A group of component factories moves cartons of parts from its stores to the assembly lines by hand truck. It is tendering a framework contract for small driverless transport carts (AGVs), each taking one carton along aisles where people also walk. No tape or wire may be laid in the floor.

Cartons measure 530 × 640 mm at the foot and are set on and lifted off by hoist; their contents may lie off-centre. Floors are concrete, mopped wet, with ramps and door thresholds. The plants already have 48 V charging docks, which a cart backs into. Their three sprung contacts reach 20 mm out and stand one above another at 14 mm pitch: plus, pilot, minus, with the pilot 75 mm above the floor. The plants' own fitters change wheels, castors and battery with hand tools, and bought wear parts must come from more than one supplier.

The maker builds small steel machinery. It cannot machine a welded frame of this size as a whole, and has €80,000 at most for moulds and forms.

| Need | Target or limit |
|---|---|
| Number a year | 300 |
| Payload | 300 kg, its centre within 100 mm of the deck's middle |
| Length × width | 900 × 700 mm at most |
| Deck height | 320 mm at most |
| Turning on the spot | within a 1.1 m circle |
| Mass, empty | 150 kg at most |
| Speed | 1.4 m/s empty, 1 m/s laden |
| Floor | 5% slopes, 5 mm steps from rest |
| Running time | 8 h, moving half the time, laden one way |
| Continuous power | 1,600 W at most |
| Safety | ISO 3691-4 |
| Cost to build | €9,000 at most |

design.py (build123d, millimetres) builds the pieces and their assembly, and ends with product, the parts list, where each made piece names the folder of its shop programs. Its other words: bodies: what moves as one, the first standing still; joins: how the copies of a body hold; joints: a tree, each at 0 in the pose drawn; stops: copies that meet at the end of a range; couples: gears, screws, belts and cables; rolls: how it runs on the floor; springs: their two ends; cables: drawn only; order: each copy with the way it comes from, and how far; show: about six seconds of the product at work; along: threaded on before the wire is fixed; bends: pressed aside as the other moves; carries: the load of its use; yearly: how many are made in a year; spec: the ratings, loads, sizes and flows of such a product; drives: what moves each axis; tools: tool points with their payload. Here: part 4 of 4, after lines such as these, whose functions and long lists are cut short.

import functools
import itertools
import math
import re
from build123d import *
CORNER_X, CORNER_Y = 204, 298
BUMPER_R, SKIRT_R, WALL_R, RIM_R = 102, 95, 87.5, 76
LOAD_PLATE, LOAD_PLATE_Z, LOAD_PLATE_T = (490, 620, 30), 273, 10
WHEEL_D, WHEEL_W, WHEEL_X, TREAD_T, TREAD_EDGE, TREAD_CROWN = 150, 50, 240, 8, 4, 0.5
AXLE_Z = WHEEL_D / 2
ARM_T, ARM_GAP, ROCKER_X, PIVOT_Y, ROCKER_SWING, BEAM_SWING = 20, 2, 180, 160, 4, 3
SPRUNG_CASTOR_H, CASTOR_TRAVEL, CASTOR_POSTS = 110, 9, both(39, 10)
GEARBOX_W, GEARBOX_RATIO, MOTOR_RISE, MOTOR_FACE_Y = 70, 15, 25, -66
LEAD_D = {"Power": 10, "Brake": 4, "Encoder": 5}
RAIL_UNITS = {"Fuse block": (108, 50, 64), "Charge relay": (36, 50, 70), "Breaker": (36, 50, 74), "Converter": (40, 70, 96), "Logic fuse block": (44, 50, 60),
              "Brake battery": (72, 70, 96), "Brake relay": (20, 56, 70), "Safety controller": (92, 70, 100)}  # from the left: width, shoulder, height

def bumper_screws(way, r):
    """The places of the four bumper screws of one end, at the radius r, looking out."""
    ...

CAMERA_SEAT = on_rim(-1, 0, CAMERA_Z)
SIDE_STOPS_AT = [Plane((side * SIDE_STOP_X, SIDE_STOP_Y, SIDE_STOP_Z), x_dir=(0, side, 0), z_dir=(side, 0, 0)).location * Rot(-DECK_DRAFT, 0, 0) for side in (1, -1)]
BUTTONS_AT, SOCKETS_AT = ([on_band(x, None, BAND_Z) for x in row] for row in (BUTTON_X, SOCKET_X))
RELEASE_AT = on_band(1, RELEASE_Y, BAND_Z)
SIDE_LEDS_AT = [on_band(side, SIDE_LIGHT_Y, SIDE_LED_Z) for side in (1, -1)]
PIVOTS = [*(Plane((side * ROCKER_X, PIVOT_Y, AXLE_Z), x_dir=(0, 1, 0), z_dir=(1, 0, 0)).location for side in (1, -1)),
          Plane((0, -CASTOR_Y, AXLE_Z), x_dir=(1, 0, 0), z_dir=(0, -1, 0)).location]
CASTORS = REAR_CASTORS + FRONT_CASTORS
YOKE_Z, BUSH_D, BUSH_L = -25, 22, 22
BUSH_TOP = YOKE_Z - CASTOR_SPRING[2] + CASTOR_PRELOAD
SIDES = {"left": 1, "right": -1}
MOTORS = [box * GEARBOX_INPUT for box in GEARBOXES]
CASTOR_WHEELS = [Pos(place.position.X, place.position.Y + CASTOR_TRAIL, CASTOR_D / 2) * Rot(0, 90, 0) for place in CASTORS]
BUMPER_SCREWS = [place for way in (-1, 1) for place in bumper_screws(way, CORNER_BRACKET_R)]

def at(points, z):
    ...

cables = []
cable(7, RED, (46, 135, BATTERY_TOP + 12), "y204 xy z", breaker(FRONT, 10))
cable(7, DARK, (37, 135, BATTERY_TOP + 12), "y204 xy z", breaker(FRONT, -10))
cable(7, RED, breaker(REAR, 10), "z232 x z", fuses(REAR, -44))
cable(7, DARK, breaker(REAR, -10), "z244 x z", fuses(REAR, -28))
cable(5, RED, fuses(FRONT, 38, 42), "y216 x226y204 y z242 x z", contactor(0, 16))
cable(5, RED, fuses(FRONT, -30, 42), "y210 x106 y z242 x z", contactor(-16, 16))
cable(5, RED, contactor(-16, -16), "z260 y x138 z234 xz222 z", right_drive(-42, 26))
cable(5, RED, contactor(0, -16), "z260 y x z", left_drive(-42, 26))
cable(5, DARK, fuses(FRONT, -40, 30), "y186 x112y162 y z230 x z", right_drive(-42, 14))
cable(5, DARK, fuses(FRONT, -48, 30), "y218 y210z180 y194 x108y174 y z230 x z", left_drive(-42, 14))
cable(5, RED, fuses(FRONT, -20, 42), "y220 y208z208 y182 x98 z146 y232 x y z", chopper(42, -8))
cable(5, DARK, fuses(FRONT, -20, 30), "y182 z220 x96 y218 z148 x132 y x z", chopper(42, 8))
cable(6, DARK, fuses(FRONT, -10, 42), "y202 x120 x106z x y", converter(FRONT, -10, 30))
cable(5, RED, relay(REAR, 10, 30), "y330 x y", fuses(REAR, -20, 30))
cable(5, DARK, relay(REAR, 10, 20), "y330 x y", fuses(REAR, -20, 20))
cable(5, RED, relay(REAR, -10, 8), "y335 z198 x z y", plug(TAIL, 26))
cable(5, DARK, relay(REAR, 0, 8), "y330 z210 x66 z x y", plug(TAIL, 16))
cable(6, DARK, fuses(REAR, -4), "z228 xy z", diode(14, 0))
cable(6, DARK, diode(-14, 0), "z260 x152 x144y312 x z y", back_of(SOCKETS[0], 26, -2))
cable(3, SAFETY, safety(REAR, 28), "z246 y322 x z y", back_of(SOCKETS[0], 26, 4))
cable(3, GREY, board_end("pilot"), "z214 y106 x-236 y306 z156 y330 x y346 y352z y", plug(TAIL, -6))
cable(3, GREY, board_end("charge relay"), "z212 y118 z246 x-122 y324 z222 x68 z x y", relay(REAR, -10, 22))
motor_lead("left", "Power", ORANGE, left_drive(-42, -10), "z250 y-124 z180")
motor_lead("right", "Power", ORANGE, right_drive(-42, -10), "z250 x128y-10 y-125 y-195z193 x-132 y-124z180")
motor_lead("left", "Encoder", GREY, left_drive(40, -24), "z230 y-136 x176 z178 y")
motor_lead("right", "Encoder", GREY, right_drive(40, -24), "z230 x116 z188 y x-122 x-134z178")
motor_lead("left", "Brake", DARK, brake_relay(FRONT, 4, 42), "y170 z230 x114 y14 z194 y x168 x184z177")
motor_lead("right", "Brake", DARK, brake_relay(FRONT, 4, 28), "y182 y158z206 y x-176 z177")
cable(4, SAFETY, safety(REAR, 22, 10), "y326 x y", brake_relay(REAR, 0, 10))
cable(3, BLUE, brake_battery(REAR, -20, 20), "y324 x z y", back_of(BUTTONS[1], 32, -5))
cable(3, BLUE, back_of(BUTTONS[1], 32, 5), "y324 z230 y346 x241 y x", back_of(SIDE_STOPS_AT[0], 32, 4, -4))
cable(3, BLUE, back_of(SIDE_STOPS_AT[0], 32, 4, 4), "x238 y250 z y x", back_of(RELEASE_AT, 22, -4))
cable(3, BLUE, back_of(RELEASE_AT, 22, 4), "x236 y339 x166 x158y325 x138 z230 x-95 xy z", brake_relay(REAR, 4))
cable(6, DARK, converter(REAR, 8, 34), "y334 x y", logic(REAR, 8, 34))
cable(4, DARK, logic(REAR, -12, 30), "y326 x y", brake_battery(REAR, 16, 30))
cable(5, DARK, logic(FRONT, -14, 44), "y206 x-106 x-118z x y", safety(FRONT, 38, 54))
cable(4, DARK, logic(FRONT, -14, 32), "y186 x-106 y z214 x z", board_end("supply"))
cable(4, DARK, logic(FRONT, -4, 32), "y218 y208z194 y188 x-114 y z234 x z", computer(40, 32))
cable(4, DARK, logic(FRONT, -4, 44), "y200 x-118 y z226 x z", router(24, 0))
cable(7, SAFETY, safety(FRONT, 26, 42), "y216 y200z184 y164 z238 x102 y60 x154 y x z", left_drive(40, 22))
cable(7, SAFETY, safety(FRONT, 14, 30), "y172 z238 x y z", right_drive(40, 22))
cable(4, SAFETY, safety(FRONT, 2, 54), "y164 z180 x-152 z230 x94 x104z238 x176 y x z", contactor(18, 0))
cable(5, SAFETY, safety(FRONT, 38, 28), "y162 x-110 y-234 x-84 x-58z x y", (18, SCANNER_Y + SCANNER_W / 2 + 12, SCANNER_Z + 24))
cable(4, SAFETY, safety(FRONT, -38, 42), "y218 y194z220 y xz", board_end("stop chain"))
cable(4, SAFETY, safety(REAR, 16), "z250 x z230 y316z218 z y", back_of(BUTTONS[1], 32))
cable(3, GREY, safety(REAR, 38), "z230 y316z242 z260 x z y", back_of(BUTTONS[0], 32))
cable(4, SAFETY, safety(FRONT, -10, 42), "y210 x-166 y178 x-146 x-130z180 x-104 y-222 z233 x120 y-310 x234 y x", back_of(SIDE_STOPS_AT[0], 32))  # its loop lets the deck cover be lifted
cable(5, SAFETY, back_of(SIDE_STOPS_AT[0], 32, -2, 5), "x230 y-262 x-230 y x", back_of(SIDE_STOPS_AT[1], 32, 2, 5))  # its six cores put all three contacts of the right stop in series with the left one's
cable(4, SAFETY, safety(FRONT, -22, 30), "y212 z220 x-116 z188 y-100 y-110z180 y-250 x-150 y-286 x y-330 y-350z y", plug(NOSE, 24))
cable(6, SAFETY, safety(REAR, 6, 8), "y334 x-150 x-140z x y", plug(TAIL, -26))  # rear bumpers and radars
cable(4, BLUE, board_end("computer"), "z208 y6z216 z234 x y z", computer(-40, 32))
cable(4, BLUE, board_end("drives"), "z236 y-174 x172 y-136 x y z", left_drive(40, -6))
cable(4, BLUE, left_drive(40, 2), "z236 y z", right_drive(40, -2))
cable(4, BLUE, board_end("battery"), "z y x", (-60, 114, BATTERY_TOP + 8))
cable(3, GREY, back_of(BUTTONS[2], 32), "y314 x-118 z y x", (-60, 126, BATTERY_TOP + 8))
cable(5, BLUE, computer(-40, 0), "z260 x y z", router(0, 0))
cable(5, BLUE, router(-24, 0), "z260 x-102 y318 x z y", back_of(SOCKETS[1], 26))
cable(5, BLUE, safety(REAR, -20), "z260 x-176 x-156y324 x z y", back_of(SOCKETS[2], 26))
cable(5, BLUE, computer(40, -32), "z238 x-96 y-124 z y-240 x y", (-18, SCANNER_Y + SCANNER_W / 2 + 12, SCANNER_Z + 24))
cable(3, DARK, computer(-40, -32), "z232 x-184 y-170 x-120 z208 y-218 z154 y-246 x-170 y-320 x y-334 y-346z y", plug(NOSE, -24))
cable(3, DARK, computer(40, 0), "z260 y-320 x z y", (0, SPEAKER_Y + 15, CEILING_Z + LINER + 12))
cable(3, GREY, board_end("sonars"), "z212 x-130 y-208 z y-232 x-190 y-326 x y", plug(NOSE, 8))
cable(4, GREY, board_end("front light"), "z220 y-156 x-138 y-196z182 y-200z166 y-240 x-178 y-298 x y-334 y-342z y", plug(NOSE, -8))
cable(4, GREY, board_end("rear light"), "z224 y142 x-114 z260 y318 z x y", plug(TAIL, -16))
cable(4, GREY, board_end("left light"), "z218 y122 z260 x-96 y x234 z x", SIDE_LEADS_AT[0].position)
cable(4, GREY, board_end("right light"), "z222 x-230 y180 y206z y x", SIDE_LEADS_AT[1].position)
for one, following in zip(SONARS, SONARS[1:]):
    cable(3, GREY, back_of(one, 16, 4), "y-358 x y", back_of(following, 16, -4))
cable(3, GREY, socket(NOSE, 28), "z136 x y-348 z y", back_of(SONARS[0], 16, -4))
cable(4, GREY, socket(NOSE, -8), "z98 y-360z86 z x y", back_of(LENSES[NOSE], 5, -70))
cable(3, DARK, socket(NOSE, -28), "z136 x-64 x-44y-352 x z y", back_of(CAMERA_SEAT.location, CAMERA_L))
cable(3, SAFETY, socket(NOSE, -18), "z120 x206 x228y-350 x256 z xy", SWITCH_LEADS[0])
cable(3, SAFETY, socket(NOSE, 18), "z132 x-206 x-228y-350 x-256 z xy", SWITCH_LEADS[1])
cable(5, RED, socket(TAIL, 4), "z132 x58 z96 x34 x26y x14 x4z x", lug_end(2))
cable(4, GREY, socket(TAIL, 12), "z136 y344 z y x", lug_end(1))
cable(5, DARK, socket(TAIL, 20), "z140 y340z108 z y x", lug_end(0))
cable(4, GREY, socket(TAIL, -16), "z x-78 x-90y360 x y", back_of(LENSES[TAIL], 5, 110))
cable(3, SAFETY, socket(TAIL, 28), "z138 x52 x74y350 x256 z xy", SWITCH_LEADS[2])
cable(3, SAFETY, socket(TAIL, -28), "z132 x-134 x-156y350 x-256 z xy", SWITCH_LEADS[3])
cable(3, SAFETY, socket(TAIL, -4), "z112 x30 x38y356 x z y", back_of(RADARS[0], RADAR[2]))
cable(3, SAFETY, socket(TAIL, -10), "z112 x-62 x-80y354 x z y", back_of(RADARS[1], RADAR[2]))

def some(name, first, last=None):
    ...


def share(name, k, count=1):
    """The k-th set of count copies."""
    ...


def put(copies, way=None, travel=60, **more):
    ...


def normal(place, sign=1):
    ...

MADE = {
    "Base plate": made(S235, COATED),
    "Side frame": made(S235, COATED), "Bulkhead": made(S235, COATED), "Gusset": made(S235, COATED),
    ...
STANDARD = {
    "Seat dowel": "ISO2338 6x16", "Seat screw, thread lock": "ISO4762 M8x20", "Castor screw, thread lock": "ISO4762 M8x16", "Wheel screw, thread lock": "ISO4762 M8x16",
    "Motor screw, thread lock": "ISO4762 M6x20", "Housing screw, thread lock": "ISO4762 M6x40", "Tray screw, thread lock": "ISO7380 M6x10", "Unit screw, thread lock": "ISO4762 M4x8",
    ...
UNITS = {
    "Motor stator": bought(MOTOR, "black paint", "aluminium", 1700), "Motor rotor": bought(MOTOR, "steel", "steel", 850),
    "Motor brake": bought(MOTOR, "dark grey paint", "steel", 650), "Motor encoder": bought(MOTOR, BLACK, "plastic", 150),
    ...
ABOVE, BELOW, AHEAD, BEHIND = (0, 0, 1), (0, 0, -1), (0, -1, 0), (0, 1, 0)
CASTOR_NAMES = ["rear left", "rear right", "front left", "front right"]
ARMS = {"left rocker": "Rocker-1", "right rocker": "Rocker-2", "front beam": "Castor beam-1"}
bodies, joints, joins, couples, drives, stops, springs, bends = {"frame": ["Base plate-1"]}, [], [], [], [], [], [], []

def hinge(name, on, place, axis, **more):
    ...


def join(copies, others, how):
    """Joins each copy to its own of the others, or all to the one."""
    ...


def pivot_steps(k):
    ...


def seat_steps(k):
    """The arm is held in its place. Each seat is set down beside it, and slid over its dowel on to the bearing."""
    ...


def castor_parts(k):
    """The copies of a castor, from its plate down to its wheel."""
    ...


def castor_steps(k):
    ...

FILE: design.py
for k, (name, arm) in enumerate(ARMS.items()):
    swing, castors, cushions = (BEAM_SWING, (2, 3), some("Buffer", 3, 4)) if k == 2 else (ROCKER_SWING, (k,), share("Drive spring", k) + share("Buffer", k))
    bodies[name] = [arm, *share("Pivot pin", k), *share("Pivot bearing inner ring", k, 2)]
    hinge(name, "frame", PIVOTS[k].position, normal(PIVOTS[k]), range=[-swing, swing], holds_by="load")  # the floor holds it
    stops += [{"joint": name, "at": way * swing, "between": [arm, f"Spring plate-{k + 1}" if k < 2 and way < 0 else "Base plate-1"]} for way in (-1, 1)]
    bends += [[cushion, arm] for cushion in cushions]
    join(share("Pivot pin", k), arm, "press")
    join(share("Pivot bearing inner ring", k, 2), f"Pivot pin-{k + 1}", "press")
    for c in castors:
        swivel, slide, roll = (f"{CASTOR_NAMES[c]} {what}" for what in ("swivel", "fork", "castor"))
        plate, head, *sprung, wheel = castor_parts(c)
        bodies[name] += [*share("Castor pad", c), plate, *share("Castor screw, thread lock", c, 4)]
        bodies[swivel], bodies[roll] = [head], [wheel]
        hinge(swivel, name, CASTORS[c].position, ABOVE)
        if sprung:
            *coils, fork = sprung
            bodies[swivel] += coils
            bodies[slide] = [fork]
            joints.append({"name": slide, "type": "slide", "on": swivel, "moves": slide, "at": list(CASTOR_WHEELS[c].position), "axis": list(ABOVE), "range": [0, CASTOR_TRAVEL]})
            stops += [{"joint": slide, "at": end, "between": [fork, head]} for end in (0, CASTOR_TRAVEL)]
            for coil, place in zip(coils, at(CASTOR_POSTS, 0)):
                top, foot = (list((CASTORS[c] * place * Pos(0, 0, z)).position) for z in (YOKE_Z, BUSH_TOP))
                springs.append({"copy": coil, "from": [swivel, top], "to": [slide, foot]})
        hinge(roll, slide if sprung else swivel, CASTOR_WHEELS[c].position, (1, 0, 0))
        join(share("Castor pad", c), arm, "weld")  # MAG fillets

rocker_steps = []
for k, (name, side) in enumerate(SIDES.items()):
    n, out, inward = k + 1, (side, 0, 0), (-side, 0, 0)
    rocker, wheel, rotor = f"{name} rocker", f"{name} wheel", f"{name} rotor"
    bodies[rocker] += [*(f"{piece}-{n}" for piece in ("Gearbox case", "Gearbox dowel", "Motor stator", "Motor brake", "Motor encoder", "Bearing housing", "Bore circlip", "Shaft seal")),
                       *share("Motor screw, thread lock", k, 4), *share("Gearbox screw, thread lock", k, 2), *share("Housing screw, thread lock", k, 4), *share("Wheel bearing outer ring", k, 2)]
    bodies[wheel] = [*(f"{piece}-{n}" for piece in ("Axle", "Axle key", "Gearbox output", "Bearing spacer", "Shaft circlip", "Wheel hub", "Wheel tread")),
                     *share("Wheel screw, thread lock", k, 6), *share("Wheel bearing inner ring", k, 2)]
    bodies[rotor] = [f"Motor rotor-{n}", f"Gearbox input-{n}"]
    hinge(wheel, rocker, (side * WHEEL_X, 0, AXLE_Z), (1, 0, 0))
    hinge(rotor, rocker, MOTORS[k].position, BEHIND)
    couples.append({"follows": rotor, "drive": wheel, "ratio": GEARBOX_RATIO, "between": [f"Gearbox input-{n}", f"Gearbox output-{n}"], "unit": True})
    # 2.4 N m rated and 7.2 at peak, times the ratio, less the gearbox's loss
    drives.append({"joint": wheel, "by": [f"Motor stator-{n}", f"Motor rotor-{n}"], "rated": 32, "peak": 90, "speed": 3000 * 6 / GEARBOX_RATIO, "brake": True})
    join(share("Wheel bearing inner ring", k, 2) + [f"Axle key-{n}"], f"Axle-{n}", "press")
    joins += [[f"Wheel tread-{n}", f"Wheel hub-{n}", "overmould"], [f"Shaft seal-{n}", f"Bearing housing-{n}", "press"], [f"Gearbox dowel-{n}", f"Rocker-{n}", "press"],
              [f"Bore circlip-{n}", f"Bearing housing-{n}", "snap"], [f"Shaft circlip-{n}", f"Axle-{n}", "snap"]]
    rings = [[f"Wheel bearing {which} ring-{m}" for which in ("inner", "outer")] for m in (2 * k + 1, 2 * k + 2)]
    rocker_steps += [
        {"group": f"{name} cartridge", "steps": [
            put(f"Bearing housing-{n}"), put(rings[0], out, 80), put(f"Bearing spacer-{n}", out), put(rings[1], out), put(f"Bore circlip-{n}", out, 30), put(f"Shaft seal-{n}", out, 30),
            put(f"Axle-{n}", out, 140), put(f"Shaft circlip-{n}", inward, 80), put(f"Axle key-{n}", ABOVE, 20)]},
        {"group": f"{name} gear motor", "steps": [
            put([f"Gearbox {part}-{n}" for part in ("case", "input", "output")]), put([f"Motor {part}-{n}" for part in ("stator", "rotor", "brake", "encoder")], AHEAD),
            put(share("Motor screw, thread lock", k, 4), AHEAD, 160)]},
        {"group": f"{name} tyre", "steps": [put(f"Wheel hub-{n}"), put(f"Wheel tread-{n}", in_place="poured")]},
        {"group": f"{name} drive", "steps": [
            put(f"Rocker-{n}"), put(f"Castor pad-{n}", BELOW), *pivot_steps(k), put(f"Gearbox dowel-{n}", inward, 30), put(f"@{name} gear motor", inward),
            put(share("Gearbox screw, thread lock", k, 2), out), put(f"@{name} cartridge", out, 100),  # the axle is turned until its key's round end finds the keyway
            put(share("Housing screw, thread lock", k, 4), out, 80), put(f"@{name} tyre", out), put(share("Wheel screw, thread lock", k, 6), out), *castor_steps(k)]},
        put(f"@{name} drive", ABOVE, 240), *seat_steps(k)]

# The chassis is MAG welded in a jig. Plastics and rubber are bonded with an elastic adhesive or foam tape.
join(some("Side frame", 1, 2) + some("Bulkhead", 1, 2) + some("Gusset", 1, 2), "Base plate-1", "weld")
join(some("Gusset", 1, 2), some("Side frame", 1, 2), "weld")
for frame in some("Side frame", 1, 2):
    join(some("Bulkhead", 1, 2), frame, "weld")
join(some("Seat dowel", 1, 6), "Base plate-1", "press")
join(some("Grommet", 1, 4), [f"Side frame-{n}" for n in (1, 1, 2, 2)], "snap")
join([f"{name}-1" for name in RAIL_UNITS], "Rail-1", "snap")
BUMPERS, END_SHELLS = ["Bumper B-1", "Bumper A-1", "Bumper A-2", "Bumper B-2"], ["Front shell-1", "Rear shell-1"]
join(some("Side bracket", 1, 4), ["Left shell-1"] * 2 + ["Right shell-1"] * 2, "glue")
join(some("Corner bracket", 1, 8), [shell for shell in END_SHELLS for _ in range(4)], "glue")
join(some("Bumper standoff", 1, 8), [core for core in some("Bumper core", 1, 4) for _ in range(2)], "press")
join(some("Bumper switch", 1, 4) + BUMPERS, some("Bumper core", 1, 4) * 2, "glue")
join(some("Light lens", 1, 2) + some("End LED bar", 1, 2), END_SHELLS + some("Light lens", 1, 2), "glue")
join(some("Sensor sleeve", 1, 5), "Front shell-1", "press")
join(some("Rear radar", 1, 2), "Rear shell-1", "glue")
join(some("Ultrasonic sensor", 1, 5), some("Sensor sleeve", 1, 5), "press")
join(some("Contact stud", 1, 6), [f"Charging contact-{n}" for n in (1, 1, 2, 2, 3, 3)], "press")
join(some("Side LED bar", 1, 2) + some("Side light", 1, 2) + some("Side trim", 1, 2), "Band liner-1", "glue")
join([f"{name} strip-1" for name in ("Front left", "Front right", "Rear left", "Rear right")], "Deck cover-1", "glue")
join(some("Battery mat", 1, 2), "Base plate-1", "glue")
join(some("Battery guide", 1, 8), [wall for wall in ("Bulkhead-1", "Side frame-2", "Bulkhead-2", "Side frame-1") for _ in range(2)], "glue")
join(some("Cable duct", 1, 2) + some("Shell connector", 1, 2) + ["Deck seal-1"], ["Drive tray-1", "Control tray-1", *END_SHELLS, "Deck cover-1"], "glue")
join(some("Carton tape", 1, 2), "Carton-1", "glue")
join(some("Strap pad", 1, 2), "Battery strap-1", "glue")
join(["Battery-1"] * 2, some("Battery mat", 1, 2), "rests")  # the strap's pads press it on to the rubber; the guides only lead it in
join(some("Deck pad", 1, 4), "Load plate-1", "glue")
join(["Deck liner-1"], "Band liner-1", "glue")  # solvent-cemented over the whole lap, with pins in the screw holes, so the band's walls carry the laser slot's ceiling
joins += [["Speaker-1", "Deck liner-1", "glue"], *(["Carton-1", pad, "rests"] for pad in some("Deck pad", 1, 4))]


def end_shell_steps(k):
    way, outside, inside = (-1, 1)[k], (AHEAD, BEHIND)[k], (BEHIND, AHEAD)[k]
    steps = [put(END_SHELLS[k]), put(f"Light lens-{k + 1}", inside, 20), put(f"End LED bar-{k + 1}", inside, 20), put(f"Shell connector-{k + 1}", inside, 30)]
    steps += [put(f"@bumper {c + 1}", (side, way, 0), 40) for c, side in ((2 * k, 1), (2 * k + 1, -1))]
    for n, place in enumerate(bumper_screws(way, SKIRT_R), 4 * k + 1):
        steps += [put(f"Corner bracket-{n}", normal(place, -1), 30), put(f"Bumper screw, thread lock-{n}", normal(place, -1), 30)]
    if way < 0:
        return steps + [put(some("Sensor sleeve", 1, 5), outside, 20), put(some("Ultrasonic sensor", 1, 5), outside, 30),
                        put("Camera-1", normal(CAMERA_SEAT.location), 30), put("Panel nut-1", normal(CAMERA_SEAT.location, -1), 30)]
    return steps + [put(some("Rear radar", 1, 2), inside, 20),
                    put("Charging plate-1", outside, 20), *(put(f"@contact {n}", outside, 30) for n in (1, 2, 3)), put(some("Charging plate screw", 1, 2), outside, 30),
                    put(some("Contact washer", 1, 8), inside, 20), put(some("Contact nut", 1, 3), inside, 20),
                    put(some("Ring terminal", 1, 3), inside, 20), put(some("Lock nut", 1, 8), inside, 20)]


PANEL_PARTS = zip(["Start button-1", "Emergency stop button-1", "Power switch-1", "Brake release button-1", "Charge socket-1", *some("Service socket", 1, 2)],
                  some("Button nut", 1, 4) + some("Panel nut", 2, 4), [*BUTTONS_AT, RELEASE_AT, *SOCKETS_AT])
# The electrics are serviced from above: breaker, fuses and battery lie under the load plate's four screws, the other units under the deck cover, in the liners' opening.
# The rest is done with the cart jacked on to blocks; deck, liners and cross beams stay on. Nose or tail, with its bumpers, comes off by four screws from below.
# With the nose off, two more free a side shell, which slides 40 mm forward from under the rear bumper and bares its wheel. Castors come out below.
# Four M8 eye bolts in the cross beams' ends hoist the cart.
order = [
    put("Base plate-1"), put(some("Side frame", 1, 2), ABOVE), put(some("Bulkhead", 1, 2), ABOVE, 220), put(some("Gusset", 1, 2), ABOVE, 220),
    put("Earthing brush-1", BELOW, 20), put(some("Seat dowel", 1, 6), ABOVE), put(some("Post stud, thread lock", 1, 8), ABOVE), put(some("Buffer", 1, 4), ABOVE),
    put(some("Grommet", 1, 2), (1, 0, 0), 20), put(some("Grommet", 3, 4), (-1, 0, 0), 20),
    *rocker_steps,
    {"group": "front axle", "steps": [put("Castor beam-1"), put(some("Castor pad", 3, 4), BELOW), *pivot_steps(2), *castor_steps(2), *castor_steps(3)]},
    put("@front axle", ABOVE, 200), *seat_steps(2),
    put(some("Wheel cover", 1, 2), ABOVE, 160), put(some("Tray post", 1, 4), ABOVE),
    *(step for n, name in enumerate(("Drive tray", "Control tray"), 1) for step in (
        {"group": name, "steps": [put(f"{name}-1"), put(f"Spring plate-{n}", BELOW, 20), put(f"Drive spring-{n}", BELOW, 20)]}, put(f"@{name}", ABOVE))),
    put(some("Tray screw, thread lock", 1, 3), (1, 0, 0), 30), put(some("Tray screw, thread lock", 4, 6), (-1, 0, 0), 30), put(some("Liner standoff", 1, 4), ABOVE),
    put([*some("Servo drive", 1, 2), "Contactor-1", "Computer-1", "Router-1", "Brake chopper-1"], ABOVE), put(some("Unit screw, thread lock", 1, 12), ABOVE),
    put([clip for name in LEAD_D for clip in some(f"{name} lead clip", 1, 2)], ABOVE), put(some("Clip screw, thread lock", 1, 6), ABOVE),
    put(some("Board standoff", 1, 4), ABOVE), put("Control board-1", ABOVE), put(some("Board screw", 1, 4), ABOVE), put(some("Cable duct", 1, 2), ABOVE),
    put(some("Shelf post", 1, 4), ABOVE), put("Shelf-1", ABOVE), put(some("Band standoff", 1, 2) + some("Shelf screw, thread lock", 1, 2), ABOVE),
    put("Rail-1", ABOVE), put(some("Rail screw, thread lock", 1, 3), ABOVE), put([f"{name}-1" for name in RAIL_UNITS], ABOVE, 20),
    put("Charge diode-1", ABOVE), put(some("Unit screw, thread lock", 13, 14), ABOVE),
    {"group": "scanner", "steps": [put("Scanner bridge-1"), put("Laser scanner-1", ABOVE), put(some("Scanner screw, thread lock", 1, 4), BELOW)]},
    put("@scanner", ABOVE, 140), put(some("Bridge screw, thread lock", 1, 4), ABOVE),
    *(step for k, (name, side) in enumerate(SIDES.items()) for step in (
        {"group": f"{name} side", "steps": [put(f"{name.title()} shell-1"), put(share("Side bracket", k, 2), (-side, 0, 0), 20)]}, put(f"@{name} side", (side, 0, 0)))),
    put(some("Shell screw, thread lock", 9, 12), BELOW, 20),
    *({"group": f"bumper {n}", "steps": [put(f"Bumper core-{n}"), *(put(f"Bumper standoff-{m + 1}", normal(BUMPER_SCREWS[m]), 20) for m in (2 * n - 2, 2 * n - 1)),
                                         put(f"Bumper switch-{n}", (side, way, 0), 20), put(BUMPERS[n - 1], (side, way, 0), 20)]}
      for n, (side, way) in enumerate(((1, -1), (-1, -1), (1, 1), (-1, 1)), 1)),
    *({"group": f"contact {k + 1}", "steps": [put(f"Charging contact-{k + 1}"), put(share("Contact stud", k, 2), BEHIND, 30)]} for k in range(3)),
    {"group": "nose", "steps": end_shell_steps(0)}, put("@nose", AHEAD, 140), {"group": "tail", "steps": end_shell_steps(1)}, put("@tail", BEHIND, 140),
    put(some("Shell screw, thread lock", 1, 8), BELOW, 20),
    {"group": "band", "steps": [
        put("Band liner-1"), put(["Button panel-1", "Socket panel-1"], BEHIND, 20), *(step for part, its_nut, place in PANEL_PARTS for step in (put(part, normal(place), 40), put(its_nut, normal(place, -1), 35))),
        *(put(f"{name}-{n}", normal(place), 20) for n, place in enumerate(SIDE_LEDS_AT, 1) for name in ("Side LED bar", "Side light", "Side trim")), put("Deck liner-1", ABOVE)]},
    put("@band", ABOVE, 80), put(some("Liner washer", 1, 6), ABOVE), put(some("Liner sleeve", 1, 6), ABOVE), put(some("Liner screw", 1, 6), ABOVE), put("Speaker-1", ABOVE),
    put(some("Cross beam", 1, 2), ABOVE), put(some("Cross beam screw, thread lock", 1, 4), ABOVE), put(some("Cover standoff", 1, 4), ABOVE),
    put(some("Battery mat", 1, 2) + some("Battery guide", 1, 8), ABOVE, 230), put("Battery-1", ABOVE, 230),
    {"group": "strap", "steps": [put("Battery strap-1"), put(some("Strap pad", 1, 2), BELOW, 20)]}, put("@strap", ABOVE), put(some("Strap screw, thread lock", 1, 2), ABOVE),
    {"group": "deck", "steps": [put("Deck cover-1"), *(put(f"{name} strip-1", (side, way, 0), 20) for name, side, way in
                                                       (("Front left", 1, -1), ("Front right", -1, -1), ("Rear left", 1, 1), ("Rear right", -1, 1))),
                                *(step for n, place in enumerate(SIDE_STOPS_AT, 1) for step in (put(f"Side stop button-{n}", normal(place), 40), put(f"Button nut-{n + 4}", normal(place, -1), 35))), put("Deck seal-1", ABOVE, 20)]},
    put("@deck", ABOVE), put(some("Cover sleeve", 1, 4), ABOVE), put(some("Cover screw", 1, 4), ABOVE), put(some("Deck post", 1, 4), ABOVE), put("Load plate-1", ABOVE), put(some("Load plate screw, thread lock", 1, 4), ABOVE),
    put(some("Deck pad", 1, 4), ABOVE),
    {"group": "load", "steps": [put("Carton-1"), put("Carton tape-1", BELOW, 100), put("Carton tape-2", ABOVE, 100)]}, put("@load", ABOVE),
]

# Duty: 300 kg with its centre within 100 mm of the deck's middle; 1.4 m/s empty, 1 m/s laden, 0.3 m/s in reverse; slopes of 5 % and steps of 5 mm at most.
PAYLOAD_KG, RUN = 300, 600
show = [{"light": True, "seconds": 0.4}, {"move": {"roll": RUN}, "seconds": 2},
        {"move": {"roll": RUN - 120, **{f"{name} swivel": math.copysign(180, place.position.X) for name, place in zip(CASTOR_NAMES, CASTORS)}}, "seconds": 1}, {"move": {"roll": 0}, "seconds": 2.8}]
product = {
    "name": "Autonomous transport cart (AGV robot)",
    "yearly": 300,
    "pieces": {**{name: {"folder": name.lower().replace(" ", "_"), **words} for name, words in MADE.items()}, **{name: {"bought": size} for name, size in STANDARD.items()}, **UNITS},
    "bodies": bodies, "joints": joints, "joins": joins, "stops": stops, "springs": springs, "bends": bends, "couples": couples, "drives": drives, "cables": cables, "order": order,
    "rolls": {"along": list(AHEAD), "wheels": [*([f"{name} wheel", f"Wheel tread-{n}"] for n, name in enumerate(SIDES, 1)),
                                               *([f"{name} castor", castor_parts(k)[-1]] for k, name in enumerate(CASTOR_NAMES))]},
    "tools": [{"on": "Load plate-1", "at": [0, 0, LOAD_PLATE_Z + LOAD_PLATE_T], "payload_kg": PAYLOAD_KG}],
    "carries": [{"on": some("Deck pad", 1, 4), "newtons": PAYLOAD_KG * 9.81}],
    "show": show,
    "spec": {"size": [2 * (CORNER_X + BUMPER_R), 2 * (CORNER_Y + BUMPER_R), None], "grams": 130000,
             "volts": 48, "watts": 1600, "run_hours": 8},
}
